**Kick-off: motorized three-axis positioning stage**

Our customer supplies motion modules to machine builders. The first of them will fit this stage inside an eye-surgery laser, to carry and place an optical payload. We expect 150 a year. It is a middle-priced product: reliability comes first, but cost is watched.

**Payload:** 2 kg on a level face with eight M5 threads (2 x 4, pitch 50 mm) and two 5 mm dowels, 50 and 60 mm either side of the pattern's middle. It takes 0.5 A at 24 V and the bus.

**Motion**, between limit switches:
- Z, vertical: 190 mm, 25 mm/s, 450 N
- Y, along the mounting face: 150 mm, 20 mm/s, 100 N
- X, square to that face: 65 mm, 20 mm/s, 100 N
- Smallest step 20 µm or finer

**Mounting:** one vertical pad, 200 x 175 mm, with two upright rows of three M8 (pitch 70 mm, rows 156 mm apart) and two 5 mm dowels 156 mm apart, 35 mm above the middle.

**Room**, from the pattern's middle: 520 mm down, 510 mm up, 230 mm out from the face. Higher than 140 mm up, it also extends 60 mm behind the face. The payload face must reach 360 mm up. No fixed structure may stand beside or above the payload. Loose leads don't count.

**Mass:** 23 kg at most.

**Supply:** 24 V DC, 120 W, RS-485. The machine's stop button cuts the 24 V. The payload must then stay where it is, and a technician must be able to wind it up and down by hand. Wear must not let it drop.

**Surroundings:** clean, up to 45 °C, behind the machine's covers. Whatever sticks out must bear a fitter's hand, 100 N.

We are a small precision machine shop. There is no money for moulds or dies, and one fitter builds each unit at a bench.

**Design reasoning**

**What the loads are**

The masses are small and the distances long. I take 20 kg as moving vertically, payload included, so Z lifts about 200 N and has 450 N to give. X and Y move level and fight only friction, acceleration and the pull of leads. The side load to plan for is a hand: 100 N sideways on the lowest piece, up to 465 mm below the pad's middle, is 47 N·m.

**Which part stands still**

The obvious layout fixes a column to the machine and runs a carriage up it. That column would stand about 190 mm above the payload's lowest level, right beside it, which the brief forbids.

So I turn it round. A short carriage is bolted to the pad, and the column rides up and down in it with the head on top. The price is that the Z motor travels too, and needs the room below.

The column's length follows: 158 mm of carriage, 217.5 mm of travel and bumpers 31.5 and 23 mm high make 430 mm. It is an open channel, 126 mm wide, with the screw in its mouth. Two size-15 rails stand 90 mm apart on its lips, and the screw's axis lies within the rails' depth, so thrust hardly tilts the column. Four blocks sit in rows 94 mm apart, where the 47 N·m becomes at most 550 N a row, the push itself included. Each block is rated at 7.8 kN.

**Holding the head without power**

A ball screw would need less torque, but it runs back under load. It would need a brake, and the technician would have to release that brake to wind by hand. I choose a greased Tr16 x 3 screw. Its lead angle is atan(3 / (π x 14.5)) = 3.8°, against a friction angle of about 5.9°, so it locks itself.

The cost is an efficiency of 39%. For 450 N the screw needs 450 x 0.003 / (2π x 0.39) = 0.55 N·m. The frame-34 stepper holds 2.9 N·m and should still give about 0.8 N·m at the 500 rpm that 25 mm/s asks. It drives the screw directly through a beam coupling. The drive limits torque to 1.5 N·m, or about 1,200 N, and I size the load path for that.

A 47.5 mm knob on the motor's rear shaft winds the head by hand. Lifting 200 N takes 0.25 N·m, about 10 N at the rim.

The bronze nut sits flange up in a bracket on the carriage, so the weight presses it home. An unloaded safety nut rides 1 mm above it and lands on it if the thread wears through. Two angular-contact bearings at the foot take the thrust. The weight therefore pulls on the screw and cannot buckle it.

**Two crossed slides in a shallow head**

The Y slide runs on four size-12 blocks on the column's cap, with its rails 70 mm apart. Its Tr10 x 3 screw lies in a tunnel between them. The top plate crosses it on two more rails.

In-line motors would be simplest. On X, the 24 mm shaft and 54.5 mm motor beyond the screw's bearing would reach 257 mm from the mounting face at full travel, over the 230 mm allowed. So the frame-17 motor lies beside its screw and drives it by a 2 mm pitch belt, 20 teeth to 24. Y uses the same drive.

At 100 N the screw needs 100 x 0.003 / (2π x 0.41) = 0.12 N·m, or 0.10 N·m at the motor. I expect 0.16 N·m at 480 rpm.

X has one long block per rail. Two standard blocks per rail, at 34.7 mm each plus 65 mm of travel, would need over 134 mm of rail and a wider head. With single blocks, yaw falls on the blocks themselves: the X screw lies 190 mm in front of the rails' middle, so 100 N gives 19 N·m. The two preloaded blocks bear 36 N·m each.

**Keeping three axes straight**

Rails lie against machined shoulders. On each axis one row of blocks bears on a datum edge and the other settles on its rail. Nuts have 0.5 mm of play in their bores and find the screw's axis before their flanges are tightened. Spigots on the small bearing blocks put the X and Y screws in line.

**Milled plate, and a little sheet**

At 150 a year, castings or a special extrusion would need tooling that we can't buy. The structure is milled from 6061-T6. Most pieces take two set-ups, with a jig for the end holes, so features that must agree are cut together. Chain guides and shelf are 4 mm 5052 sheet, laser cut, bent and powder coated. Flags are 2 mm stainless sheet. Collars are turned.

Rails, screws with nuts, motors with built-in drives, bearings, belts, the coupling and the cable chain are bought.

**One chain for two axes**

Separate chains for Z and Y would need another pair of brackets and a junction between them. One chain of 30 links leaves an arm on the carriage, hangs in a loop, climbs the column and bends back onto a shelf on the Y slide. An acetal shoe carries it over the crest.

It feeds a small board with a resettable 2 A fuse for each branch; the fuses aren't in the model yet. X needs only a loose loop of four cores. The Z drive's leads hang free to the machine, whose builder must give them slack for the full travel.

**Building and servicing it**

The Z spindle is built on the bench and pushed up into the column, then motor and carriage follow. The head is built upside down, so that each row of blocks can be screwed down in turn, datum row first. It is set on the column's dowels and held by four M6, reached through holes in the top plate and slide. Belts are tensioned by slots at the motors. The chain's links snap open for a new cable.

**Check against the brief**

- **Travel:** met. 211.5, 174 and 74 mm between switches; the hard stops lie 3 mm beyond each.
- **Speed and thrust:** to be tested. The torque at speed is an estimate.
- **Step:** met as commanded. 3 mm / 200 = 15 µm on Z, and 12.5 µm on X and Y through the belts. Whether the payload follows, against friction and belt stretch, is to be tested.
- **Payload and mounting patterns:** met.
- **Payload height:** met, 408 mm at the upper switch.
- **Room:** met at the hard stops: 465 mm down, 456 mm up, 204 mm out and at most 47 mm behind the face, sensor lead included.
- **Clear space round the payload:** met. Only the X motor, with its plate, belt, leads and their clip, stands above its face, and it moves with the payload.
- **Mass:** estimated at 18 to 20 kg; to be weighed.
- **Supply:** not shown. 2.2 A for Z and at most 2.4 A for the head make 110 W of the 120 W, but the currents are estimates and must be measured with all axes loaded. The payload gets its 0.5 A and the bus through the Y drive's plug.
- **Holding without power:** to be tested, above all under vibration, which can lower the friction.
- **Hand winding:** met, about 10 N at the rim plus the motor's detent.
- **Wear:** open. The safety nut limits the drop to 1 mm, and the buyer must say whether that is allowed. The lock collar, retainer and housing screws at the foot also carry the weight and have no second path. They get threadlocker; an inspection interval must still be set.
- **Fitter's hand:** met on paper for the shelf, chain guides and arm. The shelf is worst, at about 100 MPa against a yield near 190 MPa. Two pieces miss and need a guard: the Y flag, at 100 x 22 / (16 x 2² / 6) = 206 MPa against a yield of about 205 MPa, and the Y light barriers' prongs, at 100 x 8.5 / (6 x 3.7² / 6) = 62 MPa against about 40 MPa for ABS. The rest, such as the motors, the knob's shaft, other flags and light barriers, is to be tested.
- **45 °C:** to be tested. A warm fuse should still hold 1.6 A, against 1.3 A for the Y drive and payload.
- **Cost:** not costed.

Three weak spots stay open. Peak thrust on X doubles the yaw to 38 N·m, about half of what the blocks bear. The X and Y bearings are preloaded with 145 N, so a 200 N peak can shift a screw by up to 0.15 mm one way. Limiting both drives to less than the preload would cure that and ease the yaw. Belts and screws are open and rely on the machine's covers, which the buyer must confirm as their guard.

design.py (build123d, millimetres) builds the pieces and their assembly, and ends with product, the parts list, where each made piece names the folder of its shop programs. Its other words: bodies: what moves as one, the first standing still; joins: how the copies of a body hold; joints: a tree, each at 0 in the pose drawn; stops: copies that meet at the end of a range; loops: pins that close a linkage; couples: gears, screws, belts and cables; cables: drawn only; order: each copy with the way it comes from, and how far; show: about six seconds of the product at work; stands: false if it is held, hung or bolted down; mounted: what a wall, door or bench holds; hosted: borne by the machine named in part_of; part_of: the larger machine; yearly: how many are made in a year; spec: the ratings, loads, sizes and flows of such a product; drives: what moves each axis; tools: tool points with their payload; unit: two parts of one bought reducer or screw. Part 1 of 4:

FILE: design.py
"""Motorized XYZ stage: a Z column that rides in a fixed carriage and carries crossed Y and X slides."""

import math
from functools import cache
from typing import NamedTuple

from build123d import *


RIGHT, LEFT, BACK, FRONT, UP, DOWN = (1, 0, 0), (-1, 0, 0), (0, 1, 0), (0, -1, 0), (0, 0, 1), (0, 0, -1)
SIDES = (-1, 1)
STANDING = (Align.CENTER, Align.CENTER, Align.MIN)

# ISO metric screws
PITCH = {3: 0.5, 4: 0.7, 5: 0.8, 6: 1.0, 8: 1.25}
CLEAR = {3: 3.4, 4: 4.5, 5: 5.5, 6: 6.6, 8: 9.0}
SINK = {3: 6.0, 4: 8.0, 5: 9.5, 6: 11.0, 8: 13.5}
CAP_HEAD = {3: (5.5, 2.5), 4: (7.0, 3.0), 5: (8.5, 4.0), 6: (10.0, 5.0), 8: (13.0, 6.0)}  # ISO 4762: across, key
BUTTON_HEAD = {3: (5.7, 1.65, 2.0), 4: (7.6, 2.2, 2.5), 5: (9.5, 2.75, 3.0)}  # ISO 7380: across, high, key
WASHER = (4.3, 9, 0.8)  # ISO 7089 M4
FINE_PITCH = 0.75
LEAD_IN = 0.4
DOWEL_D, DOWEL_L, DOWEL_SET = 5, 12, 7
DOWEL_PRESS, DOWEL_SLIP = 4.98, 5.02
DOWEL_SLOT, DOWEL_SLOT_DEPTH = 6, 6  # of each pair of dowels one lies in a hole and one in a slot


class Holes(NamedTuple):
    """Like holes: their mouths, the way into the metal, and how they are finished."""

    at: list
    way: tuple
    d: float
    depth: float
    kind: str = "drilled"
    through: bool = True
    sink: tuple = (0, 0)
    lead_in: float = 0


def tapped(at, way, size, depth, through=False):
    return Holes(at, way, size, depth, "tapped", through)


def cleared(at, way, size, depth, sunk=0):
    return Holes(at, way, CLEAR[size], depth, sink=(SINK[size], sunk))


def seat(at, way, d, depth, through=True):
    return Holes(at, way, d, depth, "reamed" if d < 20 else "bored", through, lead_in=LEAD_IN)


def frame(origin, x, z):
    return Plane(origin, x_dir=x, z_dir=z).location


def row(count, pitch, middle=0):
    return [middle + pitch * (k - (count - 1) / 2) for k in range(count)]


def square(pitch, z=0):
    return [(x, y, z) for x in row(2, pitch) for y in row(2, pitch)]


class Guide(NamedTuple):
    """A profile rail with its blocks."""

    width: float
    height: float
    pitch: float
    screw: int
    sink: float
    overall: float
    gap: float
    block_width: float
    block_length: float
    steel_length: float
    along: float
    across: float
    thread: float


class Motor(NamedTuple):
    """A hybrid stepper with its drive; the lengths run back from the flange."""

    side: float
    holes: float
    pilot: float
    shaft: float
    shaft_length: float
    flat: float
    bell: float
    stack: float
    housing: float
    length: float
    rotor: float
    slots: float
    bearing: tuple


BIG_GUIDE = Guide(15, 12.5, 60, 4, 4.5, 24, 4.5, 34, 64, 48, 26, 26, 6)  # size 15, low
SMALL_GUIDE = Guide(12, 8, 25, 3, 4.5, 13, 3, 27, 34.7, 21.7, 15, 20, 3.5)  # miniature size 12
LONG_GUIDE = SMALL_GUIDE._replace(block_length=45.4, steel_length=32.4, along=20)  # its long block
BIG_BLOCK_SIDE, BIG_BLOCK_SKIRT = (6, 0.3), (6, 1)  # the ground reference edge and the sloping skirt: high, deep
BLOCK_FLOAT = 0.2  # one row of blocks bears on a datum edge, and the other settles on its rail
BIG_MOTOR = Motor(86, 69.6, 73, 14, 30, 6, 14, 44, 74.5, 85.5, 46, 70, (15, 32, 9))  # NEMA 34
SMALL_MOTOR = Motor(42.3, 31, 22, 5, 24, 2, 7.6, 26.6, 41, 54.5, 22, 35, (5, 16, 5))  # NEMA 17
BIG_FLANGE, BIG_FACE, FIN_HEIGHT, FIN_PITCH, FIN_T = 6.5, 54, 8, 3.9, 2.2
DRIVE_BUMP = (39, 31)  # the small drive's width, and how far it stands out from the shaft
DRIVE_PLUG = (24, 7, 5, 6)  # wide, thick, and how much lies in and outside its socket
KNOB_D, KNOB_H, KNOB_TOP, KNOB_SHAFT, KNOB_SCREW = 47.5, 23, -94.5, 8, -100

# Heights and axes; the Z screw stands at x = y = 0
FOOT_Z, FOOT_T = 141, 28
COLUMN_Z, COLUMN_L = FOOT_Z + FOOT_T, 430
CAP_Z, CAP_T = COLUMN_Z + COLUMN_L, 12
Y_SEAT = CAP_Z + CAP_T + SMALL_GUIDE.overall
SLIDE_T, DATUM_H = 19, 1.5
X_SEAT = Y_SEAT + SLIDE_T - DATUM_H + SMALL_GUIDE.overall
CARRIAGE_Z = 301
Y_AXIS_X, Y_AXIS_Z = 18.5, 622.5
X_AXIS_Y, X_AXIS_Z = -232, 658
AT_FOOT, AT_COLUMN, AT_CAP, AT_CARRIAGE = (Pos(0, 0, z) for z in (FOOT_Z, COLUMN_Z, CAP_Z, CARRIAGE_Z))
AT_SLIDE, AT_TOP = Pos(Y_AXIS_X, 0, Y_SEAT), Pos(0, 0, X_SEAT)

# Slotted light barriers and their flags
SENSOR_HOLES, SENSOR_FLANGE, SENSOR_HEIGHT, SENSOR_T = 15, 3, 13.4, 6
SENSOR_SLOT, SENSOR_REACH, SENSOR_BACK = (3.7, 9.7), 8.5, 3.5
SENSOR_PLUG, SENSOR_SOCKET = (7, 3.5, 5), (6, 2.5, 3)  # wide, thick and long, outside and inside its socket
AT_SENSOR_PLUG = frame((-SENSOR_T / 2, SENSOR_BACK / 2, SENSOR_HEIGHT - SENSOR_PLUG[0] / 2), UP, LEFT)
DRIVE_INPUTS = [(15.8, 22.5), (15.8, 27.5)]  # a socket for each barrier, beside the small drive's plug
OVERRUN = 3  # from the switching point to the hard stop
FLAG_W, FLAG_T, FLAG_HOLES, FLAG_R = 16, 2, 8, 2

# Bumpers: stopper bolts with 6 of urethane baked on top of a flat steel head
UPPER_BUMPER_X, LOWER_BUMPER_X, BUMPER_Y = -29.5, -32.5, 47
BUMPER_D, BUMPER_H, BUMPER_R, BUMPER_KEY_HOLE = 14.5, 9.5, 1.75, 5
BUMPER_HEAD, BUMPER_SHANK = (13, 3.5, 3), (5, 30)  # across, high, key; thread, long
POST_TALL, POST_SHORT = 31.5, 23

# Column
COLUMN_X, COLUMN_W, COLUMN_R = (5, 57.5), 126, (2, 5)
CHANNEL_W, CHANNEL_FLOOR = 70, 45
Z_RAIL_X, Z_RAIL_Y, Z_RAIL_L, Z_RAIL_MID = 3.5, 45, 400, 215.5
Z_SEAT_W, SHOULDER_H, SHOULDER_W = 2 * Z_RAIL_Y + BIG_GUIDE.width, 2, 3
LEAD_SLOT = (-25, 404, 8, 16)  # y, z, wide, long
GROMMET_WALL, GROMMET_LIP = 1.2, (0.6, 1)
INNER_LEAD_Y, INNER_CLIP_Z = -31, (170, 260)  # the lower Z sensor's lead in the channel
GUIDE_Z, GUIDE_H, GUIDE_Y, GUIDE_LEG, GUIDE_END = (174.5, 396.5), 45, 24, 33, 141
GUIDE_SCREW_Y, GUIDE_SCREWS = 46, 24
CLIP_Z, CLIP_ARM, CLIP_T = (312, 382), 10, 1.2
SHEET_T, SHEET_R, SHEET_CORNER = 4, 5, 4

# Carriage and chain arm
CARRIAGE_FACE = Z_RAIL_X - BIG_GUIDE.overall
CARRIAGE_T, CARRIAGE_W, CARRIAGE_H, CARRIAGE_R = 40, 180, 158, (3, 2)
HOST_FACE = CARRIAGE_FACE - CARRIAGE_T
RELIEF, RELIEF_DEPTH, WELL_W, WELL_DEPTH = (132, 131, 6.5), 20, 40, 25
WELL_Y = row(2, RELIEF[0] - WELL_W)
Z_DATUM_Y, Z_DATUM_L = BIG_GUIDE.block_width / 2 - Z_RAIL_Y, 142  # the land on which the front blocks bear
HOST_DOWEL_Z = 35
GROOVE_W, GROOVE_DEPTH = 48, 9
Z_BLOCK_Z, MOUNT_Y, MOUNT_Z = 47, 78, 70  # the rear row's screws stay with the host
Z_RANGE = (CARRIAGE_Z + CARRIAGE_H / 2 + POST_TALL - CAP_Z, CARRIAGE_Z - CARRIAGE_H / 2 - COLUMN_Z - POST_SHORT)
ARM_X, ARM_T, ARM_H, ARM_Z = (-59.5, 139.5), 31, 30, 255
ARM_STEP, ARM_TAB, ARM_R, ARM_SCREWS = 68.5, 8, 5, (-51.5, -26)
AT_ARM = Pos(0, -CARRIAGE_W / 2, ARM_Z)
HOST_PLUG_X, HOST_PLUG_Z, HOST_PLUG_EARS = 96, 6, 28

# Z spindle, from the motor's flange up
Z_SCREW_D, Z_LEAD, Z_TURNS, Z_THREAD_START = 16, 3, 124, 80
COUPLING_D, COUPLING_L, COUPLING_Z, COUPLING_SCREW = 30, 32, 16, 5.5
COUPLING_HUB, COUPLING_RELIEF = 11.5, 16  # the shafts touch the hubs only, and the flexure between them is free
Z_END_D, Z_END_START, Z_NECK_D, Z_TOP_NECK_D = 8, COUPLING_Z + COUPLING_L - COUPLING_HUB, 12.5, 11
THRUST_BEARING, THRUST_Z = (10, 26, 8), 57  # 7000
TOP_BEARING, TOP_BEARING_Z = (8, 22, 7), CAP_Z - FOOT_Z + 2  # 608
BIG_COLLAR, SMALL_COLLAR = (10, 20, 8, 13, 4), (6, 18, 5.5, 13, 3)  # thread, across, long, nose, set screw
COLLAR_NOSE, COLLAR_CHAMFER = 0.6, 0.3
HOUSING_X, HOUSING_BASE, HOUSING_BODY = 48, (64, 15), (44, 44.7)
SPIGOT_D, SPIGOT_PLAY, SPIGOT_H, CAVITY_D, CAVITY_TOP, THROAT_D = 40, 0.03, 3, 33, 21, 22
RETAINER_T, RETAINER_BORE = 8, 21  # it stands 0.3 off the housing, so that it clamps the outer rings
RETAINER_Z = THRUST_Z + 2 * THRUST_BEARING[2]
Z_NUT_D, Z_NUT_L, Z_NUT_FLANGE, Z_NUT_HOLES = 24, 32, (42, 8), 23.4
SAFETY_NUT_L, SAFETY_GAP, SAFETY_DOG = 20, 1, 4  # it runs unloaded over the nut, and lands on it if that thread fails
NUT_PLAY = 0.5  # each nut finds its screw's axis before its flange is screwed down
BRACKET_H, BRACKET_NOSE, BRACKET_BODY, BRACKET_SCREWS = 36, 24, 16, (34, 22)
BRACKET_X, BRACKET_TIP = CARRIAGE_FACE - GROOVE_DEPTH, CHANNEL_FLOOR - (sum(SENSOR_SLOT) + FLAG_T) / 2
Z_SENSOR_Y, Z_FLAG_Y = -24.5, (-23, 10)
Z_SENSOR_Z = (CARRIAGE_Z - COLUMN_Z - FLAG_W / 2 - Z_RANGE[1] + OVERRUN, CARRIAGE_Z - COLUMN_Z + FLAG_W / 2 - Z_RANGE[0] - OVERRUN)

# Foot and cap plates
FOOT_LEFT, FOOT_BEVEL, FOOT_R = -43.5, (10, 14), 4
CAP_X, CAP_L, CAP_R = (-35, 68.5), 132, 4
FOOT_SCREWS = [(x, s * 45) for x in (15, 46) for s in SIDES]
FOOT_DOWELS = [(30.5, s * 52) for s in SIDES]
CAP_SCREWS = [(30.5, s * y) for y in (42, 56) for s in SIDES]  # reached through holes in slide and top plate
CAP_DOWELS = [(16, s * 48) for s in SIDES]
HOUSING_SCREWS = [(x, y) for x in row(2, 34) for y in row(2, 50)]
RETAINER_SCREWS = [(x, y) for x in row(2, 37) for y in row(2, 33)]

# Pieces that the X and Y spindles share
SCREW_D, SCREW_LEAD = 10, 3  # its thread runs from bearing to bearing, and its journals pass the nut's bore of 7
SMALL_BEARING, BEARING_FLANGE, PULLEY_SEAT = (6, 15, 5), (17, 1.2), 5  # 719/6 back to back at the fixed end, each good for over 1000 N of thrust; 696 at the other
BLOCK_T, BLOCK_FOOT, BLOCK_EAR, BLOCK_W, BLOCK_BODY, BLOCK_CROWN, BLOCK_HOLES = 10, 14, 7, 35, 20, 9.5, 28
BLOCK_SPIGOT = (5, 2)  # across, high: it puts the screw in line with its rails
SHIM = (6.1, 8, 0.3)  # shims keep thread, spring and circlip off the outer rings
DISC_SPRING, DISC_FREE, DISC_FITTED = (6.2, 12.5, 0.35), 0.8, 0.5  # it preloads the fixed bearings with 145 N
SCREW_START, SPRING_SEAT = BLOCK_T + BEARING_FLANGE[1] + SHIM[2], -BEARING_FLANGE[1] - SHIM[2]
NUT_BLOCK_L, NUT_BLOCK_W, NUT_BLOCK_FOOT, NUT_BLOCK_TOP = 20, 35, 16, 10.5
NUT_D, NUT_FLANGE, NUT_HOLES, NUT_FOOT_HOLES, NUT_FOOT_AT = 16, 7.5, 26, 18, 8
NUT_NOSE, NUT_RECESS = (14, 5.5), (BEARING_FLANGE[0] + 1, 1.5)  # across, long
BUFFER_D, BUFFER_BORE, BUFFER_T = 20, 11, 2
BELT_PITCH, BELT_W, BELT_BACK, BELT_LAND = 2, 6, 0.38, 0.25  # GT2
BELT_TOOTH = [(0.2, 0.68), (0.45, 0.45), (0.6, 0)]
SCREW_TEETH, MOTOR_TEETH, PULLEY_W, BELT_OFFSET = 24, 20, 8, 12
PULLEY_FACE, PULLEY_RIM, PULLEY_HUB = 7, (15.5, 0.75), (15, 6)
Y_CENTRES, X_CENTRES, Y_BELT_TILT = 73, 48, 1.5
PLATE_T, PLATE_BEVEL = 9.5, 3.5

# Y slide, about its own middle in x only
SLIDE_W, SLIDE_Y, SLIDE_R = 98, (-317, 105), 3
SLIDE_L, SLIDE_MID = SLIDE_Y[1] - SLIDE_Y[0], sum(SLIDE_Y) / 2
Y_RAIL_X, Y_BLOCK_Y, Y_SHOULDER = 35, 47, 2.5
Y_DATUM_X = (Y_AXIS_X - Y_RAIL_X + SMALL_GUIDE.block_width / 2, Y_AXIS_X + Y_RAIL_X - SMALL_GUIDE.block_width / 2 - BLOCK_FLOAT)  # the cap's land
Y_DATUM_GAP = 70  # the land is cut away round the nut
Y_SHOULDER_W, X_GROOVE_W = 2 * Y_RAIL_X - SMALL_GUIDE.width, NUT_BLOCK_W + 0.06
TUNNEL_W, RIB_T, RIB_H = 37, 2.5, 10.5
CEILING = Y_AXIS_Z + BLOCK_FOOT - Y_SEAT
Y_FIXED, Y_SPAN, Y_TURNS, Y_NUT = -316, 411, 134, -34
Y_RANGE = (-15, 165)
STOP_X, STOP_D = 12, 5
Y_STOPS = (Y_NUT + NUT_BLOCK_L + NUT_FLANGE - Y_RANGE[0] + STOP_D / 2, Y_NUT - Y_RANGE[1] - STOP_D / 2)
Y_SENSOR_Y = (FLAG_W / 2 - Y_RANGE[0] - OVERRUN, -FLAG_W / 2 - Y_RANGE[1] + OVERRUN)
Y_SENSOR_Z, RECESS_DEPTH, RECESS = 10.5, 5, (14, 33, 4.5)
RECESS_AT = [(SLIDE_W / 2 - RECESS_DEPTH + RECESS[0] / 2, y) for y in Y_SENSOR_Y]
Y_FLAG_Z = (-3, 34)
TAB_END, TAB_SCREWS, TAB_SLOT, TAB_SINK, TAB_UNDER = -52, (-43, -30.3), 2, 4.5, 10
TAB_SLOTS = [(x - TAB_SLOT / 2, SMALL_MOTOR.holes / 2) for x in TAB_SCREWS]
BELT_WAY_W, BELT_WAY_DEPTH = 17, 3.5
FAN, FAN_DEPTH = [(11.5, -SMALL_MOTOR.side / 2), (5.2, -9)], 1.5  # its right flank
Y_MOTOR_X = round(Y_AXIS_X + Y_CENTRES * math.cos(math.radians(Y_BELT_TILT)), 2)
Y_MOTOR_Z = round(Y_AXIS_Z - Y_CENTRES * math.sin(math.radians(Y_BELT_TILT)), 2)
REBATE_X, REBATE_Y, REBATE_FLOOR, REBATE_R = 22, -172, 14.5, 6.5  # the leads' way under the X rails
REBATE = (SLIDE_W / 2 + 2 * REBATE_R - REBATE_X, SLIDE_Y[1] + 2 * REBATE_R - REBATE_Y)
REBATE_AT = (REBATE_X + REBATE[0] / 2, REBATE_Y + REBATE[1] / 2)
SLIDE_LEADS = [(44.5, -1, (-118.5, 56.5)), (26, 1, (-93.5, 81.5))]  # lead's x, side of its clips' screws, their y
LEAD_TIE_Y = (-20, -70)

# Top plate
TOP_X, TOP_Y, TOP_H, TOP_R = (-69.5, 50.5), (-268, 90), 27.5, 5
TOP_MID = sum(TOP_X) / 2
TOP_STEPS = ((-200, X_AXIS_Z + BLOCK_FOOT - X_SEAT), (-172, 12.5))  # where each level of the underside ends, and its height
X_RAIL_Y, X_RAIL_L, X_BLOCK_X, X_SHOULDER = (-160, 76), 128, 13.5, 2
X_RAIL_MID = TOP_X[0] + X_RAIL_L / 2
X_BLOCK_GROOVE_W = LONG_GUIDE.block_width + 2 * BLOCK_FLOAT
X_BLOCK_GROOVE_Y = (X_RAIL_Y[0] - BLOCK_FLOAT, X_RAIL_Y[1])  # the front block bears on its groove's rear wall, which holds X square to Y
X_SHOULDER_Y = (X_RAIL_Y[0] + SMALL_GUIDE.width / 2, X_RAIL_Y[1] - SMALL_GUIDE.width / 2)
TOP_POCKET, TOP_DECK = (100, 210, 8), 8
PAYLOAD_Y, PAYLOAD_PITCH, PAYLOAD_DOWEL_Y = -47, 50, (-50, 60)  # the dowels stand unevenly, so that the payload fits one way only
X_FIXED, X_TURNS, X_NUT = TOP_X[1] + PLATE_T, 37, 0.5
X_SPAN = X_FIXED - TOP_X[0] - BLOCK_T
X_RANGE = (X_NUT + NUT_BLOCK_L + NUT_FLANGE - X_FIXED + BLOCK_T, X_NUT - BUFFER_T - TOP_X[0] - BLOCK_T)
X_FLAG_X, X_FLAG_FOOT, X_FLAG_H, X_FLAG_SCREWS, X_SENSOR_Z = 10, 15, 19, 10, 9
X_FLAG_Y = TOP_STEPS[1][0] - sum(SENSOR_SLOT) / 2 + FLAG_T / 2
X_SENSOR_X = (X_FLAG_X - FLAG_W / 2 - X_RANGE[1] + OVERRUN, X_FLAG_X + FLAG_W / 2 - X_RANGE[0] - OVERRUN)
X_PLATE_FOOT, X_PLATE_WAIST, X_PLATE_SCREWS, X_PLATE_SLOT = X_CENTRES - BLOCK_FOOT, (-15.5, -20.5), 14, 1
X_PLATE_SCREW_Z = (TOP_STEPS[0][1] + TOP_H) / 2
X_PLATE_LIP, NOTCH = (20, 3, 2), (12, 20.04, 3.5)  # the motor plate's lip lies in a notch of the top plate
X_PLATE_LIP_Y = X_SEAT + TOP_H - DATUM_H - X_AXIS_Z - X_CENTRES
BLOCK_RELIEF, BLOCK_RELIEF_DEPTH = (BLOCK_T + 2, BLOCK_W + 8, 3.5), 0.3  # the fixed block reaches under the top plate, but seats on the motor plate alone
BLOCK_RELIEF_AT = (X_FIXED - BLOCK_T / 2, X_AXIS_Y)
TOP_CLIP = (40, -195)  # it relieves the X drive's plug of the loop's pull

# Cable chain: hinges 0 to 30, counted from the arm
LINK_P, LINK_W, LINK_H, LINK_WALL, LINK_BAR, LINK_PIN, LINK_BEND = 30.5, 61, 23, 5.5, (14, 3), 8, 37
LINK_DOG, LINK_DOG_AT = (3, 1.5), 7.75  # a dog in a curved slot ends each hinge's bend, at a radius of 48
LINK_SEAM = 0.4
LINKS, LOOP_START, LOOP_HINGES, CREST_START, CREST_HINGES = 30, 5, 7, 28, 3
CHAIN_X, CHAIN_Y, CHAIN_Z = 110, -CARRIAGE_W / 2 - ARM_T - LINK_H / 2, 217.3
END_BASE, END_SCREW, END_SCREWS, END_COMB = (20.5, 50), 28.7, 38, 65.5
COMB_TOOTH, COMB_ROOT, COMB_PITCH, COMB_TIE = (5.5, 1.8), 4, 10, 57
CHAIN_LEAD_D, CHAIN_LEAD_X = 5, -2 * COMB_PITCH

# The shoe over which the chain glides at its crest, about the upper guide's origin
GUIDE_REACH = GUIDE_END - COLUMN_X[1]
SHOE_X, SHOE_R, SHOE_CENTRE, SHOE_SKIRT, SHOE_TAIL, SHOE_TAIL_R = (GUIDE_REACH - 64, GUIDE_REACH), 40, (29.5, 2.5), 20, 46.5, 3
SHOE_SCREW_X, INSERT = row(2, END_SCREWS, CHAIN_X - COLUMN_X[1]), (5.6, 6.5)


def chain_turns(z=0, y=0):
    """The angle of each hinge when Z and Y stand at these places."""
    loop, crest = LOOP_START - (z + y) / (2 * LINK_P), CREST_START - y / LINK_P
    share = lambda k, start, count: max(0, min(k + 1, start + count) - max(k, start))
    return [180 / LOOP_HINGES * share(k, loop, LOOP_HINGES) - 90 / CREST_HINGES * share(k, crest, CREST_HINGES) for k in range(LINKS + 1)]


def chain_frames():
    """Each link's place, and last the upper end's."""
    place, frames = Pos(CHAIN_X, CHAIN_Y, CHAIN_Z) * Rot(-90, 0, 0), []
    for turn in chain_turns():
        frames.append(place * Rot(turn, 0, 0))
        place = frames[-1] * Pos(0, LINK_P, 0)
    return frames


CHAIN = chain_frames()

# Shelf and junction board
SHELF_Z = round(CHAIN[-1].position.Z - LINK_H / 2, 2)
SHELF_Y, SHELF_LEG_END, SHELF_LEG, SHELF_W, SHELF_INSET = (50, 172), 92, 28, 76, 11
SHELF_SCREW_Y, SHELF_SCREW_Z = (58, 84), 10
AT_SHELF = Pos(Y_AXIS_X + SLIDE_W / 2, 0, SHELF_Z)
BOARD, BOARD_HOLES, BOARD_HOLE_D, BOARD_AT, STANDOFF = (60, 48, 1.6), (52, 40), 3.2, (43.5, 144), (4.2, 10)
AT_BOARD = AT_SHELF * Pos(*BOARD_AT, STANDOFF[1] - SHEET_T)
SOCKETS = {"J1": (12, 16), "J2": (-5, -13), "J3": (13, -13)}
FEED_WAYS, BRANCH_WAYS = 6, 5  # the feed's plug is one way wider, so that it fits no socket behind a fuse
SOCKET_PITCH, SOCKET_END, SOCKET_W, SOCKET_H, SOCKET_PLUG = 2.5, 2.45, 5.75, 7, 9.8  # JST XH

# Holes, each in its piece's own coordinates
Z_RAIL_HOLES, Y_RAIL_HOLES, X_RAIL_HOLES = row(7, BIG_GUIDE.pitch), row(17, SMALL_GUIDE.pitch), row(5, SMALL_GUIDE.pitch)
COLUMN_RAIL_TAPS = tapped([(Z_RAIL_X, s * Z_RAIL_Y, Z_RAIL_MID + z) for s in SIDES for z in Z_RAIL_HOLES], RIGHT, 4, 10)
COLUMN_FACE_TAPS = tapped([(x, -COLUMN_W / 2, z) for x, z in ((20, 412), (45.5, 412), (19, 337), (39.5, 337), (17.5, 315.5), (17.5, 289.5), (18.5, 11), (39, 11))], BACK, 5, 8)
COLUMN_SENSOR_TAPS = tapped([(COLUMN_X[1], Z_SENSOR_Y, h) for z in Z_SENSOR_Z for h in row(2, SENSOR_HOLES, z)], LEFT, 3, COLUMN_X[1] - CHANNEL_FLOOR, True)
COLUMN_GUIDE_TAPS = tapped([(COLUMN_X[1], GUIDE_SCREW_Y, h) for z in GUIDE_Z for h in row(2, GUIDE_SCREWS, z)], LEFT, 4, 8)
COLUMN_CLIP_TAPS = tapped([(COLUMN_X[1], LEAD_SLOT[0] - CLIP_ARM, z) for z in CLIP_Z], LEFT, 4, 7)
COLUMN_INNER_CLIP_TAPS = tapped([(COLUMN_X[1], INNER_LEAD_Y + CLIP_ARM, z) for z in INNER_CLIP_Z], LEFT, 4, COLUMN_X[1] - CHANNEL_FLOOR, True)
COLUMN_FOOT_TAPS = tapped([(*p, 0) for p in FOOT_SCREWS], UP, 6, 16)
COLUMN_CAP_TAPS = tapped([(*p, COLUMN_L) for p in CAP_SCREWS], DOWN, 6, 16)
COLUMN_FOOT_DOWELS = seat([(*p, 0) for p in FOOT_DOWELS], UP, DOWEL_PRESS, DOWEL_SET, False)
COLUMN_CAP_DOWELS = seat([(*p, COLUMN_L) for p in CAP_DOWELS], DOWN, DOWEL_PRESS, DOWEL_SET, False)

FOOT_PILOT = seat([(0, 0, 0)], UP, BIG_MOTOR.pilot + 0.05, 2.5, False)
FOOT_BORE = seat([(0, 0, FOOT_PILOT.depth)], UP, SPIGOT_D, FOOT_T - FOOT_PILOT.depth)
FOOT_MOTOR_TAPS = tapped(square(BIG_MOTOR.holes), UP, 5, 12)
FOOT_COLUMN_HOLES = cleared([(*p, 0) for p in FOOT_SCREWS], UP, 6, FOOT_T, 7)
FOOT_HOUSING_HOLES = cleared([(*p, 0) for p in HOUSING_SCREWS], UP, 5, FOOT_T, 8)
FOOT_DOWEL_HOLE = seat([(*FOOT_DOWELS[0], FOOT_T)], DOWN, DOWEL_SLIP, 7, False)
FOOT_BUMPER_TAPS = tapped([(LOWER_BUMPER_X, s * BUMPER_Y, FOOT_T) for s in SIDES], DOWN, 5, 20)
FOOT_ACCESS = Holes([(FOOT_LEFT, 0, COUPLING_Z + COUPLING_SCREW)], RIGHT, 5, -FOOT_LEFT - SPIGOT_D / 2 + 1)

HOUSING_SEAT = seat([(0, 0, HOUSING_BODY[1])], DOWN, THRUST_BEARING[1], HOUSING_BODY[1] + FOOT_T - THRUST_Z, False)
HOUSING_FOOT_TAPS = tapped([(*p, 0) for p in HOUSING_SCREWS], UP, 5, HOUSING_BASE[1] - 4)
HOUSING_TOP_TAPS = tapped([(*p, HOUSING_BODY[1]) for p in RETAINER_SCREWS], DOWN, 4, 10)
HOUSING_ACCESS = Holes([(-HOUSING_X / 2, 0, COUPLING_Z + COUPLING_L - COUPLING_SCREW - FOOT_T)], RIGHT, 5, (HOUSING_X - CAVITY_D) / 2 + 1)
HOUSING_PLUG_TAP = tapped([(-HOUSING_X / 2, 0, THRUST_Z - (BIG_COLLAR[2] + COLLAR_NOSE) / 2 - FOOT_T)], RIGHT, 5, (HOUSING_X - THROAT_D) / 2 + 1, True)
RETAINER_THROAT = Holes([(0, 0, RETAINER_T)], DOWN, RETAINER_BORE, RETAINER_T, "bored")
RETAINER_HOLES = cleared([(*p, RETAINER_T) for p in RETAINER_SCREWS], DOWN, 4, RETAINER_T)

BRACKET_SCREW_AT = [(y, z) for y in row(2, BRACKET_SCREWS[0]) for z in row(2, BRACKET_SCREWS[1])]
BRACKET_BORE = seat([(0, 0, BRACKET_H / 2)], DOWN, Z_NUT_D, BRACKET_H)
BRACKET_NUT_TAPS = tapped(square(Z_NUT_HOLES, BRACKET_H / 2), DOWN, 4, 9.5)
BRACKET_TAPS = tapped([(BRACKET_X, *p) for p in BRACKET_SCREW_AT], RIGHT, 5, 11)
BRACKET_DOWEL = seat([(BRACKET_X, 0, 0)], RIGHT, DOWEL_PRESS, DOWEL_SET, False)  # it takes the thrust into a level slot of the carriage
BRACKET_FLAG_TAPS = tapped([(BRACKET_TIP, 0, z) for z in row(2, FLAG_HOLES)], LEFT, 3, 7)

CARRIAGE_SUNK_HOLES = cleared([(CARRIAGE_FACE, s * MOUNT_Y, t * MOUNT_Z) for s in SIDES for t in SIDES], LEFT, 8, CARRIAGE_T, 9)
CARRIAGE_MID_HOLES = cleared([(CARRIAGE_FACE, s * MOUNT_Y, 0) for s in SIDES], LEFT, 8, CARRIAGE_T)
CARRIAGE_BLOCK_HOLES = cleared([(HOST_FACE + WELL_DEPTH, y, z) for s in SIDES for t in SIDES for y in row(2, BIG_GUIDE.across, s * Z_RAIL_Y) for z in row(2, BIG_GUIDE.along, t * Z_BLOCK_Z)], RIGHT, 4, CARRIAGE_T - WELL_DEPTH)
CARRIAGE_BRACKET_HOLES = cleared([(HOST_FACE + RELIEF_DEPTH, *p) for p in BRACKET_SCREW_AT], RIGHT, 5, CARRIAGE_T - RELIEF_DEPTH - GROOVE_DEPTH)
HOST_DOWELS = [(HOST_FACE, s * MOUNT_Y, HOST_DOWEL_Z) for s in SIDES]  # the pins stay with the host
CARRIAGE_DOWEL_HOLE = seat(HOST_DOWELS[:1], RIGHT, DOWEL_SLIP, 7, False)
CARRIAGE_BUMPER_TAPS = tapped([(UPPER_BUMPER_X, s * BUMPER_Y, CARRIAGE_H / 2) for s in SIDES], DOWN, 5, 10.5)
CARRIAGE_ARM_TAPS = tapped([(x, -CARRIAGE_W / 2, ARM_Z - CARRIAGE_Z) for x in ARM_SCREWS], BACK, 5, 12)

ARM_HOLES = cleared([(x, -ARM_T, 0) for x in ARM_SCREWS], BACK, 5, ARM_T, 16)
ARM_CHAIN_TAPS = tapped([(x, -ARM_T, CHAIN_Z + END_SCREW - ARM_Z) for x in row(2, END_SCREWS, CHAIN_X)], BACK, 4, ARM_TAB, True)
ARM_PLUG_TAPS = tapped([(x, -ARM_T, HOST_PLUG_Z) for x in row(2, HOST_PLUG_EARS, HOST_PLUG_X)], BACK, 3, ARM_TAB, True)

CAP_POCKET_DEPTH = CAP_Z + CAP_T - Y_AXIS_Z + NUT_BLOCK_FOOT
CAP_POCKET, CAP_POCKET_AT = (NUT_BLOCK_W + 8, NUT_BLOCK_L + 0.06, 3.5), (Y_AXIS_X, Y_NUT + NUT_BLOCK_L / 2)
CAP_BORE = seat([(0, 0, 0)], UP, TOP_BEARING[1] + 0.02, CAP_T)
CAP_COLUMN_HOLES = cleared([(*p, CAP_T + DATUM_H) for p in CAP_SCREWS], DOWN, 6, CAP_T + DATUM_H, 8)
CAP_DOWEL_HOLE = seat([(*CAP_DOWELS[0], 0)], UP, DOWEL_SLIP, 7, False)
CAP_BLOCK_HOLES = cleared([(x, y, 0) for s in SIDES for t in SIDES for x in row(2, SMALL_GUIDE.across, Y_AXIS_X + s * Y_RAIL_X) for y in row(2, SMALL_GUIDE.along, t * Y_BLOCK_Y)], UP, 3, CAP_T, 7)
CAP_NUT_HOLES = cleared([(x, Y_NUT + NUT_FOOT_AT, 0) for x in row(2, NUT_FOOT_HOLES, Y_AXIS_X)], UP, 4, CAP_T, 4.3)
CAP_FLAG_TAPS = tapped([(CAP_X[1], y, CAP_T / 2) for y in row(2, FLAG_HOLES)], LEFT, 3, 7)

BLOCK_BORE = seat([(0, 0, BLOCK_T)], DOWN, SMALL_BEARING[1] + 0.02, BLOCK_T)
BLOCK_EAR_HOLES = cleared([(x, BLOCK_FOOT - BLOCK_EAR, BLOCK_T / 2) for x in row(2, BLOCK_HOLES)], BACK, 4, BLOCK_EAR)
NUT_BLOCK_BORE = seat([(0, 0, NUT_BLOCK_L)], DOWN, NUT_D, NUT_BLOCK_L)
NUT_BLOCK_FLANGE_TAPS = tapped([(x, 0, NUT_BLOCK_L) for x in row(2, NUT_HOLES)], DOWN, 3, 7)
NUT_BLOCK_FOOT_TAPS = tapped([(x, -NUT_BLOCK_FOOT, NUT_FOOT_AT) for x in row(2, NUT_FOOT_HOLES)], BACK, 4, 8.5)

DECK = SLIDE_T - CEILING
X_GROOVE_DEPTH = Y_SEAT + SLIDE_T - X_AXIS_Z + NUT_BLOCK_FOOT
SLIDE_RAIL_TAPS = tapped([(s * Y_RAIL_X, SLIDE_MID + y, 0) for s in SIDES for y in Y_RAIL_HOLES], UP, 3, 7.5)
SLIDE_BLOCK_TAPS = tapped([(x, Y_FIXED + y + BLOCK_T / 2, SLIDE_T) for y in (0, Y_SPAN) for x in row(2, BLOCK_HOLES)], DOWN, 4, DECK, True)
SLIDE_SPIGOT_HOLES = seat([(0, Y_FIXED + y + BLOCK_T / 2, CEILING) for y in (0, Y_SPAN)], UP, DOWEL_SLIP, BLOCK_SPIGOT[1] + 0.5, False)
SLIDE_ACCESS = Holes([(x - Y_AXIS_X, y, SLIDE_T) for x, y in CAP_SCREWS], DOWN, SINK[6], DECK)
SLIDE_STOP_TAPS = tapped([(STOP_X, y, SLIDE_T) for y in Y_STOPS], DOWN, STOP_D, DECK, True)
SLIDE_FLAG_TAPS = tapped([(x - Y_AXIS_X, X_FLAG_Y - X_FLAG_SCREWS, SLIDE_T) for x in row(2, FLAG_HOLES, X_FLAG_X)], DOWN, 3, DECK, True)
SLIDE_CLIP_TAPS = tapped([(x + side * CLIP_ARM, y, REBATE_FLOOR) for x, side, ys in SLIDE_LEADS for y in ys], DOWN, 4, 7)
SLIDE_X_BLOCK_HOLES = cleared([(x - Y_AXIS_X, y, CEILING) for rail in X_RAIL_Y for x in row(2, LONG_GUIDE.along, X_BLOCK_X) for y in row(2, LONG_GUIDE.across, rail)], UP, 3, DECK - DATUM_H)
SLIDE_NUT_HOLES = cleared([(X_NUT + NUT_FOOT_AT - Y_AXIS_X, y, CEILING) for y in row(2, NUT_FOOT_HOLES, X_AXIS_Y)], UP, 4, DECK)
SLIDE_PLATE_TAPS = tapped([(Y_MOTOR_X + x - Y_AXIS_X, SLIDE_Y[0], Y_MOTOR_Z + SMALL_MOTOR.holes / 2 - Y_SEAT) for x in TAB_SCREWS], BACK, 4, 9)
SLIDE_SENSOR_TAPS = tapped([(SLIDE_W / 2 - RECESS_DEPTH, h, Y_SENSOR_Z) for y in Y_SENSOR_Y for h in row(2, SENSOR_HOLES, y)], LEFT, 3, 6)
SLIDE_SHELF_TAPS = tapped([(SLIDE_W / 2, y, SHELF_SCREW_Z) for y in SHELF_SCREW_Y], LEFT, 4, 7.5)

TOP_POCKET_Y = sum(X_RAIL_Y) / 2
TOP_RAIL_TAPS = tapped([(X_RAIL_MID + x, y, 0) for y in X_RAIL_Y for x in X_RAIL_HOLES], UP, 3, 7.5)
TOP_BLOCK_TAPS = tapped([(TOP_X[0] + BLOCK_T / 2, y, TOP_STEPS[0][1]) for y in row(2, BLOCK_HOLES, X_AXIS_Y)], UP, 4, 6)
TOP_SPIGOT_HOLE = SLIDE_SPIGOT_HOLES._replace(at=[(TOP_X[0] + BLOCK_T / 2, X_AXIS_Y, TOP_STEPS[0][1])])
TOP_ACCESS = Holes([(*p, TOP_H) for p in CAP_SCREWS], DOWN, SINK[6], TOP_DECK)
TOP_PLATE_TAPS = tapped([(TOP_X[1], y, X_PLATE_SCREW_Z) for y in row(2, X_PLATE_SCREWS, X_AXIS_Y)], LEFT, 4, 9)
TOP_SENSOR_TAPS = tapped([(h, TOP_STEPS[1][0], X_SENSOR_Z) for x in X_SENSOR_X for h in row(2, SENSOR_HOLES, x)], BACK, 3, 6)
TOP_CLIP_TAP = tapped([(TOP_CLIP[0], TOP_CLIP[1] + CLIP_ARM, TOP_H)], DOWN, 4, 7)
TOP_PAYLOAD_TAPS = tapped([(x, y, TOP_H) for x in row(2, PAYLOAD_PITCH, TOP_MID) for y in row(4, PAYLOAD_PITCH, PAYLOAD_Y)], DOWN, 5, TOP_DECK, True)
TOP_PAYLOAD_DOWELS = seat([(TOP_MID, PAYLOAD_Y + y, TOP_H) for y in PAYLOAD_DOWEL_Y], DOWN, DOWEL_SLIP, TOP_DECK)

PLATE_PILOT = Holes([(0, 0, PLATE_T)], DOWN, SMALL_MOTOR.pilot + 0.1, PLATE_T, "bored")
PLATE_MOTOR_HOLES = cleared(square(SMALL_MOTOR.holes, PLATE_T), DOWN, 3, PLATE_T, 3.5)
Y_PLATE_PINHOLE = Holes([(0, SMALL_MOTOR.holes / 2, PLATE_T)], DOWN, 2.5, PLATE_T)
X_PLATE_HOLES = cleared([(x, X_SEAT + X_PLATE_SCREW_Z - X_AXIS_Z - X_CENTRES, PLATE_T) for x in row(2, X_PLATE_SCREWS)], DOWN, 4, PLATE_T, 4.5)
X_PLATE_BLOCK_TAPS = tapped([(x, -X_PLATE_FOOT, PLATE_T - BLOCK_T / 2) for x in row(2, BLOCK_HOLES)], BACK, 4, 6)
X_PLATE_SPIGOT_HOLE = SLIDE_SPIGOT_HOLES._replace(at=[(0, -X_PLATE_FOOT, PLATE_T - BLOCK_T / 2)], way=BACK)

GUIDE_SHOE_HOLES = cleared([(x, SHEET_T, 0) for x in SHOE_SCREW_X], FRONT, 4, SHEET_T)
SHOE_INSERT_HOLES = Holes([(x, 0, 0) for x in SHOE_SCREW_X], FRONT, INSERT[0], INSERT[1] + 0.5, through=False)
SHELF_END_TAPS = tapped([(x - AT_SHELF.position.X, round(CHAIN[-1].position.Y + END_SCREW, 2), 0) for x in row(2, END_SCREWS, CHAIN_X)], DOWN, 4, SHEET_T, True)
BOARD_SCREWS = [(x, y) for x in row(2, BOARD_HOLES[0]) for y in row(2, BOARD_HOLES[1])]
STANDOFF_HOLES = Holes([(BOARD_AT[0] + x, BOARD_AT[1] + y, 0) for x, y in BOARD_SCREWS], DOWN, STANDOFF[0], SHEET_T)


# Features that many pieces have; each works on the part that is being built


def block(xs, ys, zs, mode=Mode.ADD):
    with Locations((min(xs), min(ys), min(zs))):
        Box(abs(xs[1] - xs[0]), abs(ys[1] - ys[0]), abs(zs[1] - zs[0]), align=Align.MIN, mode=mode)


def barrel(d, z0, z1, mode=Mode.ADD):
    with Locations((0, 0, min(z0, z1))):
        Cylinder(d / 2, abs(z1 - z0), align=STANDING, mode=mode)


def both(width, middle=0):
    return middle - width / 2, middle + width / 2


def drill(*patterns):
    for holes in patterns:
        with Locations(*[Plane(p, z_dir=holes.way) for p in holes.at]):
            barrel(holes.d, 0, holes.depth, Mode.SUBTRACT)
            if holes.kind == "tapped" and not holes.through:
                barrel(holes.d - PITCH[holes.d], 0, holes.depth + 2 * PITCH[holes.d], Mode.SUBTRACT)
            if holes.kind == "reamed" and not holes.through:
                barrel(holes.d - 0.2, 0, holes.depth + 0.5, Mode.SUBTRACT)
            if holes.sink[1]:
                barrel(holes.sink[0], 0, holes.sink[1], Mode.SUBTRACT)
            if holes.lead_in:
                Cone(holes.d / 2 + holes.lead_in, holes.d / 2, holes.lead_in, align=STANDING, mode=Mode.SUBTRACT)
            if holes.lead_in and holes.through:
                with Locations((0, 0, holes.depth - holes.lead_in)):
                    Cone(holes.d / 2, holes.d / 2 + holes.lead_in, holes.lead_in, align=STANDING, mode=Mode.SUBTRACT)


def dowel_slot(at, way):
    """It is long along y."""
    with BuildSketch(Plane(at, x_dir=BACK, z_dir=way)) as slot:
        SlotOverall(DOWEL_SLOT, DOWEL_SLIP)
    extrude(slot.sketch, amount=DOWEL_SLOT_DEPTH, dir=way, mode=Mode.SUBTRACT)


def hex_socket(key, top, depth):
    with BuildSketch(Plane.XY.offset(top)) as socket:
        RegularPolygon(key / 2, 6, major_radius=False)
    extrude(socket.sketch, amount=-depth, mode=Mode.SUBTRACT)


def turned(outline):
    with BuildSketch(Plane.XZ) as section:
        Polygon(*outline, align=None)
    revolve(section.sketch, Axis.Z)


def bent_strip(plane, path, thickness, radius):
    """The section of a bent sheet whose middle follows the path."""
    with BuildSketch(plane) as section:
        with BuildLine():
            FilletPolyline(*path, radius=radius + thickness / 2)
        trace(line_width=thickness)
    return section.sketch


# Z axis


def make_column():
    with BuildPart() as column:
        block(COLUMN_X, both(COLUMN_W), (0, COLUMN_L))
        for side, radius in zip((0, -1), COLUMN_R):
            fillet(column.edges().filter_by(Axis.Z).group_by(Axis.X)[side], radius)
        block((Z_RAIL_X - SHOULDER_H, COLUMN_X[0]), both(Z_SEAT_W + 2 * SHOULDER_W), (0, COLUMN_L))
        block((0, Z_RAIL_X), both(Z_SEAT_W), (0, COLUMN_L), Mode.SUBTRACT)
        block((0, CHANNEL_FLOOR), both(CHANNEL_W), (0, COLUMN_L), Mode.SUBTRACT)
        with BuildSketch(Plane.YZ.offset(CHANNEL_FLOOR)):
            with Locations(LEAD_SLOT[:2]):
                SlotOverall(LEAD_SLOT[3], LEAD_SLOT[2], rotation=90)
        extrude(amount=COLUMN_X[1] - CHANNEL_FLOOR, mode=Mode.SUBTRACT)
        drill(COLUMN_RAIL_TAPS, COLUMN_FACE_TAPS, COLUMN_SENSOR_TAPS, COLUMN_GUIDE_TAPS, COLUMN_CLIP_TAPS, COLUMN_INNER_CLIP_TAPS)
        drill(COLUMN_FOOT_TAPS, COLUMN_CAP_TAPS, COLUMN_FOOT_DOWELS, COLUMN_CAP_DOWELS)
    return column.part


def make_foot_plate():
    half = COLUMN_W / 2
    side = [(COLUMN_X[1], half), (FOOT_LEFT + FOOT_BEVEL[0], half), (FOOT_LEFT, half - FOOT_BEVEL[1])]
    with BuildPart() as foot:
        with BuildSketch() as plan:
            Polygon(*side, *[(x, -y) for x, y in reversed(side)], align=None)
            fillet(plan.vertices().group_by(Axis.X)[-1], FOOT_R)
        extrude(amount=FOOT_T)
        drill(FOOT_PILOT, FOOT_BORE, FOOT_MOTOR_TAPS, FOOT_COLUMN_HOLES, FOOT_HOUSING_HOLES, FOOT_DOWEL_HOLE, FOOT_BUMPER_TAPS, FOOT_ACCESS)
        dowel_slot((*FOOT_DOWELS[1], FOOT_T), DOWN)
    return foot.part


def make_bearing_housing():
    with BuildPart() as housing:
        for width, height in (HOUSING_BASE, HOUSING_BODY):
            with BuildSketch():
                RectangleRounded(HOUSING_X, width, 2)
            extrude(amount=height)
        barrel(SPIGOT_D - SPIGOT_PLAY, -SPIGOT_H, 0)
        chamfer(housing.edges().group_by(Axis.Z)[0], LEAD_IN)
        barrel(CAVITY_D, -SPIGOT_H, CAVITY_TOP, Mode.SUBTRACT)
        barrel(THROAT_D, 0, HOUSING_BODY[1], Mode.SUBTRACT)
        drill(HOUSING_SEAT, HOUSING_FOOT_TAPS, HOUSING_TOP_TAPS, HOUSING_ACCESS, HOUSING_PLUG_TAP)
    return housing.part


def make_retainer():
    with BuildPart() as retainer:
        with BuildSketch():
            RectangleRounded(HOUSING_X, HOUSING_BODY[0], 2)
        extrude(amount=RETAINER_T)
        drill(RETAINER_THROAT, RETAINER_HOLES)
    return retainer.part


def collar_tap(size):
    """The set screw's hole; the collar's nose bears at z = 0 and its body lies below."""
    thread, across, length, _, screw = size
    return tapped([(across / 2, 0, -(length + COLLAR_NOSE) / 2)], LEFT, screw, (across - thread) / 2 + 1, True)


def collar_spanner_holes(size):
    """Two blind holes for a hook spanner."""
    _, across, length, _, screw = size
    return [Holes([(0, s * across / 2, -(length + COLLAR_NOSE) / 2)], (0, -s, 0), screw - 1, screw - 1) for s in SIDES]


def lock_collar(size):
    thread, across, length, nose, _ = size
    r, c = across / 2, COLLAR_CHAMFER
    with BuildPart() as collar:
        turned([(thread / 2, 0), (nose / 2, 0), (nose / 2, -COLLAR_NOSE), (r - c, -COLLAR_NOSE), (r, -COLLAR_NOSE - c), (r, c - length), (r - c, -length), (thread / 2, -length)])
        drill(collar_tap(size), *collar_spanner_holes(size))
    return collar.part


def make_z_collar():
    return lock_collar(BIG_COLLAR)


def make_z_nut_bracket():
    half, nose = GROOVE_W / 2 - 0.03, BRACKET_NOSE / 2
    side = [(BRACKET_TIP, nose), (BRACKET_BODY + half - nose, nose), (BRACKET_BODY, half), (BRACKET_X, half)]
    with BuildPart() as bracket:
        with BuildSketch(Plane.XY.offset(-BRACKET_H / 2)) as plan:
            Polygon(*side, *[(x, -y) for x, y in reversed(side)], align=None)
            fillet(plan.vertices().group_by(Axis.X)[2], 8)
            chamfer(plan.vertices().group_by(Axis.X)[0], 1)
        extrude(amount=BRACKET_H)
        drill(BRACKET_BORE, BRACKET_NUT_TAPS, BRACKET_TAPS, BRACKET_DOWEL, BRACKET_FLAG_TAPS)
    return bracket.part


def make_carriage():
    with BuildPart() as carriage:
        with BuildSketch(Plane.YZ.offset(HOST_FACE)):
            RectangleRounded(CARRIAGE_W, CARRIAGE_H, CARRIAGE_R[0])
        extrude(amount=CARRIAGE_T)
        fillet(carriage.faces().filter_by(Axis.X).edges(), CARRIAGE_R[1])
        with BuildSketch(Plane.YZ.offset(HOST_FACE)):
            RectangleRounded(*RELIEF)
        extrude(amount=RELIEF_DEPTH, mode=Mode.SUBTRACT)
        with BuildSketch(Plane.YZ.offset(HOST_FACE)):
            with Locations(*[(y, 0) for y in WELL_Y]):
                RectangleRounded(WELL_W, *RELIEF[1:])
        extrude(amount=WELL_DEPTH, mode=Mode.SUBTRACT)
        block((CARRIAGE_FACE, CARRIAGE_FACE + DATUM_H), (Z_DATUM_Y, -GROOVE_W / 2), both(Z_DATUM_L))
        block((BRACKET_X, CARRIAGE_FACE), both(GROOVE_W), both(CARRIAGE_H), Mode.SUBTRACT)
        drill(CARRIAGE_SUNK_HOLES, CARRIAGE_MID_HOLES, CARRIAGE_BLOCK_HOLES, CARRIAGE_BRACKET_HOLES, CARRIAGE_BUMPER_TAPS, CARRIAGE_ARM_TAPS, CARRIAGE_DOWEL_HOLE)
        dowel_slot(HOST_DOWELS[1], RIGHT)
        dowel_slot(BRACKET_DOWEL.at[0], LEFT)
    return carriage.part


def make_chain_arm():
    tab = ARM_TAB - ARM_T
    with BuildPart() as arm:
        with BuildSketch(Plane.XY.offset(-ARM_H / 2)) as plan:
            Polygon((ARM_X[0], -ARM_T), (ARM_X[1], -ARM_T), (ARM_X[1], tab), (ARM_STEP, tab), (ARM_STEP, 0), (ARM_X[0], 0), align=None)
            fillet(plan.vertices().group_by(Axis.X)[1], ARM_R)
        extrude(amount=ARM_H)
        drill(ARM_HOLES, ARM_CHAIN_TAPS, ARM_PLUG_TAPS)
    return arm.part

def make_cap_plate():
    with BuildPart() as cap:
        block(CAP_X, both(CAP_L), (0, CAP_T))
        fillet(cap.edges().filter_by(Axis.Z), CAP_R)
        for s in SIDES:
            block(Y_DATUM_X, (s * Y_DATUM_GAP / 2, s * CAP_L / 2), (CAP_T, CAP_T + DATUM_H))
        with BuildSketch(Plane.XY.offset(CAP_T)):
            with Locations(CAP_POCKET_AT):
                RectangleRounded(*CAP_POCKET)
        extrude(amount=-CAP_POCKET_DEPTH, mode=Mode.SUBTRACT)
        drill(CAP_BORE, CAP_COLUMN_HOLES, CAP_DOWEL_HOLE, CAP_BLOCK_HOLES, CAP_NUT_HOLES, CAP_FLAG_TAPS)
        dowel_slot((*CAP_DOWELS[1], 0), UP)
    return cap.part


# Y and X axes


def make_y_slide():
    with BuildPart() as slide:
        with BuildSketch():
            with Locations((0, SLIDE_MID)):
                RectangleRounded(SLIDE_W, SLIDE_L, SLIDE_R)
            with Locations(*RECESS_AT):
                RectangleRounded(*RECESS, mode=Mode.SUBTRACT)
        extrude(amount=SLIDE_T)
        block(both(Y_SHOULDER_W), SLIDE_Y, (-Y_SHOULDER, 0))
        block(both(TUNNEL_W + 2 * RIB_T), SLIDE_Y, (-RIB_H, 0))
        block(both(TUNNEL_W), SLIDE_Y, (-RIB_H, CEILING), Mode.SUBTRACT)
        block(both(SLIDE_W), both(X_GROOVE_W, X_AXIS_Y), (SLIDE_T - X_GROOVE_DEPTH, SLIDE_T), Mode.SUBTRACT)
        for middle in X_BLOCK_GROOVE_Y:
            block(both(SLIDE_W), both(X_BLOCK_GROOVE_W, middle), (SLIDE_T - DATUM_H, SLIDE_T), Mode.SUBTRACT)
        with BuildSketch(Plane.XY.offset(REBATE_FLOOR)):
            with Locations(REBATE_AT):
                RectangleRounded(*REBATE, REBATE_R)
        extrude(amount=SLIDE_T - REBATE_FLOOR, mode=Mode.SUBTRACT)
        drill(SLIDE_RAIL_TAPS, SLIDE_BLOCK_TAPS, SLIDE_STOP_TAPS, SLIDE_FLAG_TAPS, SLIDE_CLIP_TAPS, SLIDE_X_BLOCK_HOLES, SLIDE_NUT_HOLES)
        drill(SLIDE_SPIGOT_HOLES, SLIDE_ACCESS, SLIDE_PLATE_TAPS, SLIDE_SENSOR_TAPS, SLIDE_SHELF_TAPS)
    return slide.part


def make_top_plate():
    with BuildPart() as top:
        block(TOP_X, TOP_Y, (0, TOP_H))
        fillet(top.edges().filter_by(Axis.Z).group_by(Axis.X)[0], TOP_R)
        block(TOP_X, X_SHOULDER_Y, (-X_SHOULDER, 0))
        for end, level in TOP_STEPS:
            block(TOP_X, (TOP_Y[0], end), (0, level), Mode.SUBTRACT)
        with BuildSketch(Plane.XY.offset(-X_SHOULDER)):
            with Locations((TOP_MID, TOP_POCKET_Y)):
                RectangleRounded(*TOP_POCKET)
        extrude(amount=X_SHOULDER + TOP_H - TOP_DECK, mode=Mode.SUBTRACT)
        with BuildSketch(Plane.XY.offset(TOP_H)):
            with Locations((TOP_X[1], X_AXIS_Y)):
                RectangleRounded(*NOTCH)
        extrude(amount=-DATUM_H, mode=Mode.SUBTRACT)
        with BuildSketch(Plane.XY.offset(TOP_STEPS[0][1])):
            with Locations(BLOCK_RELIEF_AT):
                RectangleRounded(*BLOCK_RELIEF)
        extrude(amount=BLOCK_RELIEF_DEPTH, mode=Mode.SUBTRACT)
        drill(TOP_RAIL_TAPS, TOP_BLOCK_TAPS, TOP_SPIGOT_HOLE, TOP_ACCESS, TOP_PLATE_TAPS, TOP_SENSOR_TAPS, TOP_CLIP_TAP, TOP_PAYLOAD_TAPS, TOP_PAYLOAD_DOWELS)
    return top.part


def make_bearing_block():
    with BuildPart() as support:
        block(both(BLOCK_BODY), (-BLOCK_CROWN, BLOCK_FOOT), (0, BLOCK_T))
        chamfer(support.edges().filter_by(Axis.Z).group_by(Axis.Y)[0], 3)
        block(both(BLOCK_W), (BLOCK_FOOT - BLOCK_EAR, BLOCK_FOOT), (0, BLOCK_T))
        with Locations(Plane((0, BLOCK_FOOT, BLOCK_T / 2), z_dir=BACK)):
            barrel(BLOCK_SPIGOT[0] - SPIGOT_PLAY, 0, BLOCK_SPIGOT[1])
        chamfer(support.edges().group_by(Axis.Y)[-1], LEAD_IN)
        drill(BLOCK_BORE, BLOCK_EAR_HOLES)
    return support.part


def make_nut_block():
    with BuildPart() as nut_block:
        block(both(NUT_BLOCK_W), (-NUT_BLOCK_FOOT, NUT_BLOCK_TOP), (0, NUT_BLOCK_L))
        chamfer(nut_block.edges().filter_by(Axis.Z).group_by(Axis.Y)[0], LEAD_IN)
        drill(NUT_BLOCK_BORE, NUT_BLOCK_FLANGE_TAPS, NUT_BLOCK_FOOT_TAPS)
    return nut_block.part


def make_lock_collar():
    return lock_collar(SMALL_COLLAR)


def make_buffer_washer():
    with BuildPart() as washer:
        barrel(BUFFER_D, 0, BUFFER_T)
        barrel(BUFFER_BORE, 0, BUFFER_T, Mode.SUBTRACT)
    return washer.part


def make_y_motor_plate():
    half, c = SMALL_MOTOR.side / 2, PLATE_BEVEL
    with BuildPart() as plate:
        with BuildSketch() as plan:
            Polygon((TAB_END, TAB_UNDER), (-half, TAB_UNDER), (-half, c - half), (c - half, -half), (half - c, -half), (half, c - half), (half, half - c), (half - c, half), (TAB_END + 1, half), (TAB_END, half - 1), align=None)
            fillet(plan.vertices().sort_by_distance((-half, TAB_UNDER, 0))[0], 3.5)
            with Locations(*TAB_SLOTS):
                SlotCenterToCenter(TAB_SLOT, CLEAR[4], mode=Mode.SUBTRACT)
        extrude(amount=PLATE_T)
        with BuildSketch(Plane.XY.offset(PLATE_T)):
            with Locations(*TAB_SLOTS):
                SlotCenterToCenter(TAB_SLOT, SINK[4])
        extrude(amount=-TAB_SINK, mode=Mode.SUBTRACT)
        drill(PLATE_PILOT, PLATE_MOTOR_HOLES, Y_PLATE_PINHOLE)
        block((TAB_END, 0), both(BELT_WAY_W), (PLATE_T - BELT_WAY_DEPTH, PLATE_T), Mode.SUBTRACT)
        with BuildSketch(Plane.XY.offset(PLATE_T)):
            Polygon(*FAN, *[(-x, y) for x, y in reversed(FAN)], align=None)
        extrude(amount=-FAN_DEPTH, mode=Mode.SUBTRACT)
    return plate.part


def make_x_motor_plate():
    half, c = SMALL_MOTOR.side / 2, PLATE_BEVEL
    side = [(BLOCK_W / 2, -X_PLATE_FOOT), (BLOCK_W / 2, X_PLATE_WAIST[1]), (half, X_PLATE_WAIST[0]), (half, half - c), (half - c, half)]
    corners = [p[:2] for p in PLATE_MOTOR_HOLES.at]
    with BuildPart() as plate:
        with BuildSketch() as plan:  # the motor slides in slots to tension the belt
            Polygon(*side, *[(-x, y) for x, y in reversed(side)], align=None)
            fillet(plan.vertices().group_by(Axis.Y)[1], 6)
            SlotCenterToCenter(X_PLATE_SLOT, PLATE_PILOT.d, rotation=90, mode=Mode.SUBTRACT)
            with Locations(*corners):
                SlotCenterToCenter(X_PLATE_SLOT, CLEAR[3], rotation=90, mode=Mode.SUBTRACT)
        extrude(amount=PLATE_T)
        with BuildSketch(Plane.XY.offset(PLATE_T)):
            with Locations(*corners):
                SlotCenterToCenter(X_PLATE_SLOT, SINK[3], rotation=90)
        extrude(amount=-PLATE_MOTOR_HOLES.sink[1], mode=Mode.SUBTRACT)
        block(both(X_PLATE_LIP[0]), (X_PLATE_LIP_Y, X_PLATE_LIP_Y + X_PLATE_LIP[1]), (-X_PLATE_LIP[2], 0))
        drill(X_PLATE_HOLES, X_PLATE_BLOCK_TAPS, X_PLATE_SPIGOT_HOLE)
    return plate.part


# The chain's supports, the flags and the board


def make_chain_guide():
    t = SHEET_T
    with BuildPart() as guide:
        extrude(bent_strip(Plane.XY, [(t / 2, GUIDE_LEG), (t / 2, t / 2), (GUIDE_REACH, t / 2)], t, SHEET_R), amount=GUIDE_H / 2, both=True)
        fillet(guide.edges().filter_by(Axis.Y).group_by(Axis.X)[-1], SHEET_CORNER)
        drill(cleared([(t, GUIDE_SCREW_Y - GUIDE_Y, z) for z in row(2, GUIDE_SCREWS)], LEFT, 4, t), GUIDE_SHOE_HOLES)
    return guide.part


def make_chain_shoe():
    with BuildPart() as shoe:
        with BuildSketch(Plane.YZ.offset(SHOE_X[0])):
            with Locations(SHOE_CENTRE):
                Circle(SHOE_R)
            with Locations((SHOE_TAIL, -SHOE_SKIRT)):
                Rectangle(2 * SHOE_R, 2 * SHOE_R, align=(Align.MAX, Align.MIN), mode=Mode.INTERSECT)
        extrude(amount=SHOE_X[1] - SHOE_X[0])
        fillet(shoe.edges().filter_by(Axis.X).group_by(Axis.Y)[-1].sort_by(Axis.Z)[-1], SHOE_TAIL_R)
        block(SHOE_X, (0, SHOE_TAIL), (-SHOE_SKIRT, GUIDE_H / 2), Mode.SUBTRACT)  # it hooks over the guide's top edge
        drill(SHOE_INSERT_HOLES)
    return shoe.part


def make_chain_shelf():
    t = SHEET_T
    with BuildPart() as shelf:
        extrude(bent_strip(Plane.XZ.offset(-SHELF_Y[0]), [(t / 2, SHELF_LEG), (t / 2, -t / 2), (SHELF_W, -t / 2)], t, SHEET_R), amount=SHELF_LEG_END - SHELF_Y[0], dir=BACK)
        block((SHELF_INSET, SHELF_W), SHELF_Y, (-t, 0))
        fillet(shelf.edges().filter_by(Axis.Z).group_by(Axis.Y)[-1], SHEET_CORNER)
        drill(cleared([(t, y, Y_SEAT + SHELF_SCREW_Z - SHELF_Z) for y in SHELF_SCREW_Y], LEFT, 4, t))
        drill(SHELF_END_TAPS, STANDOFF_HOLES)
    return shelf.part
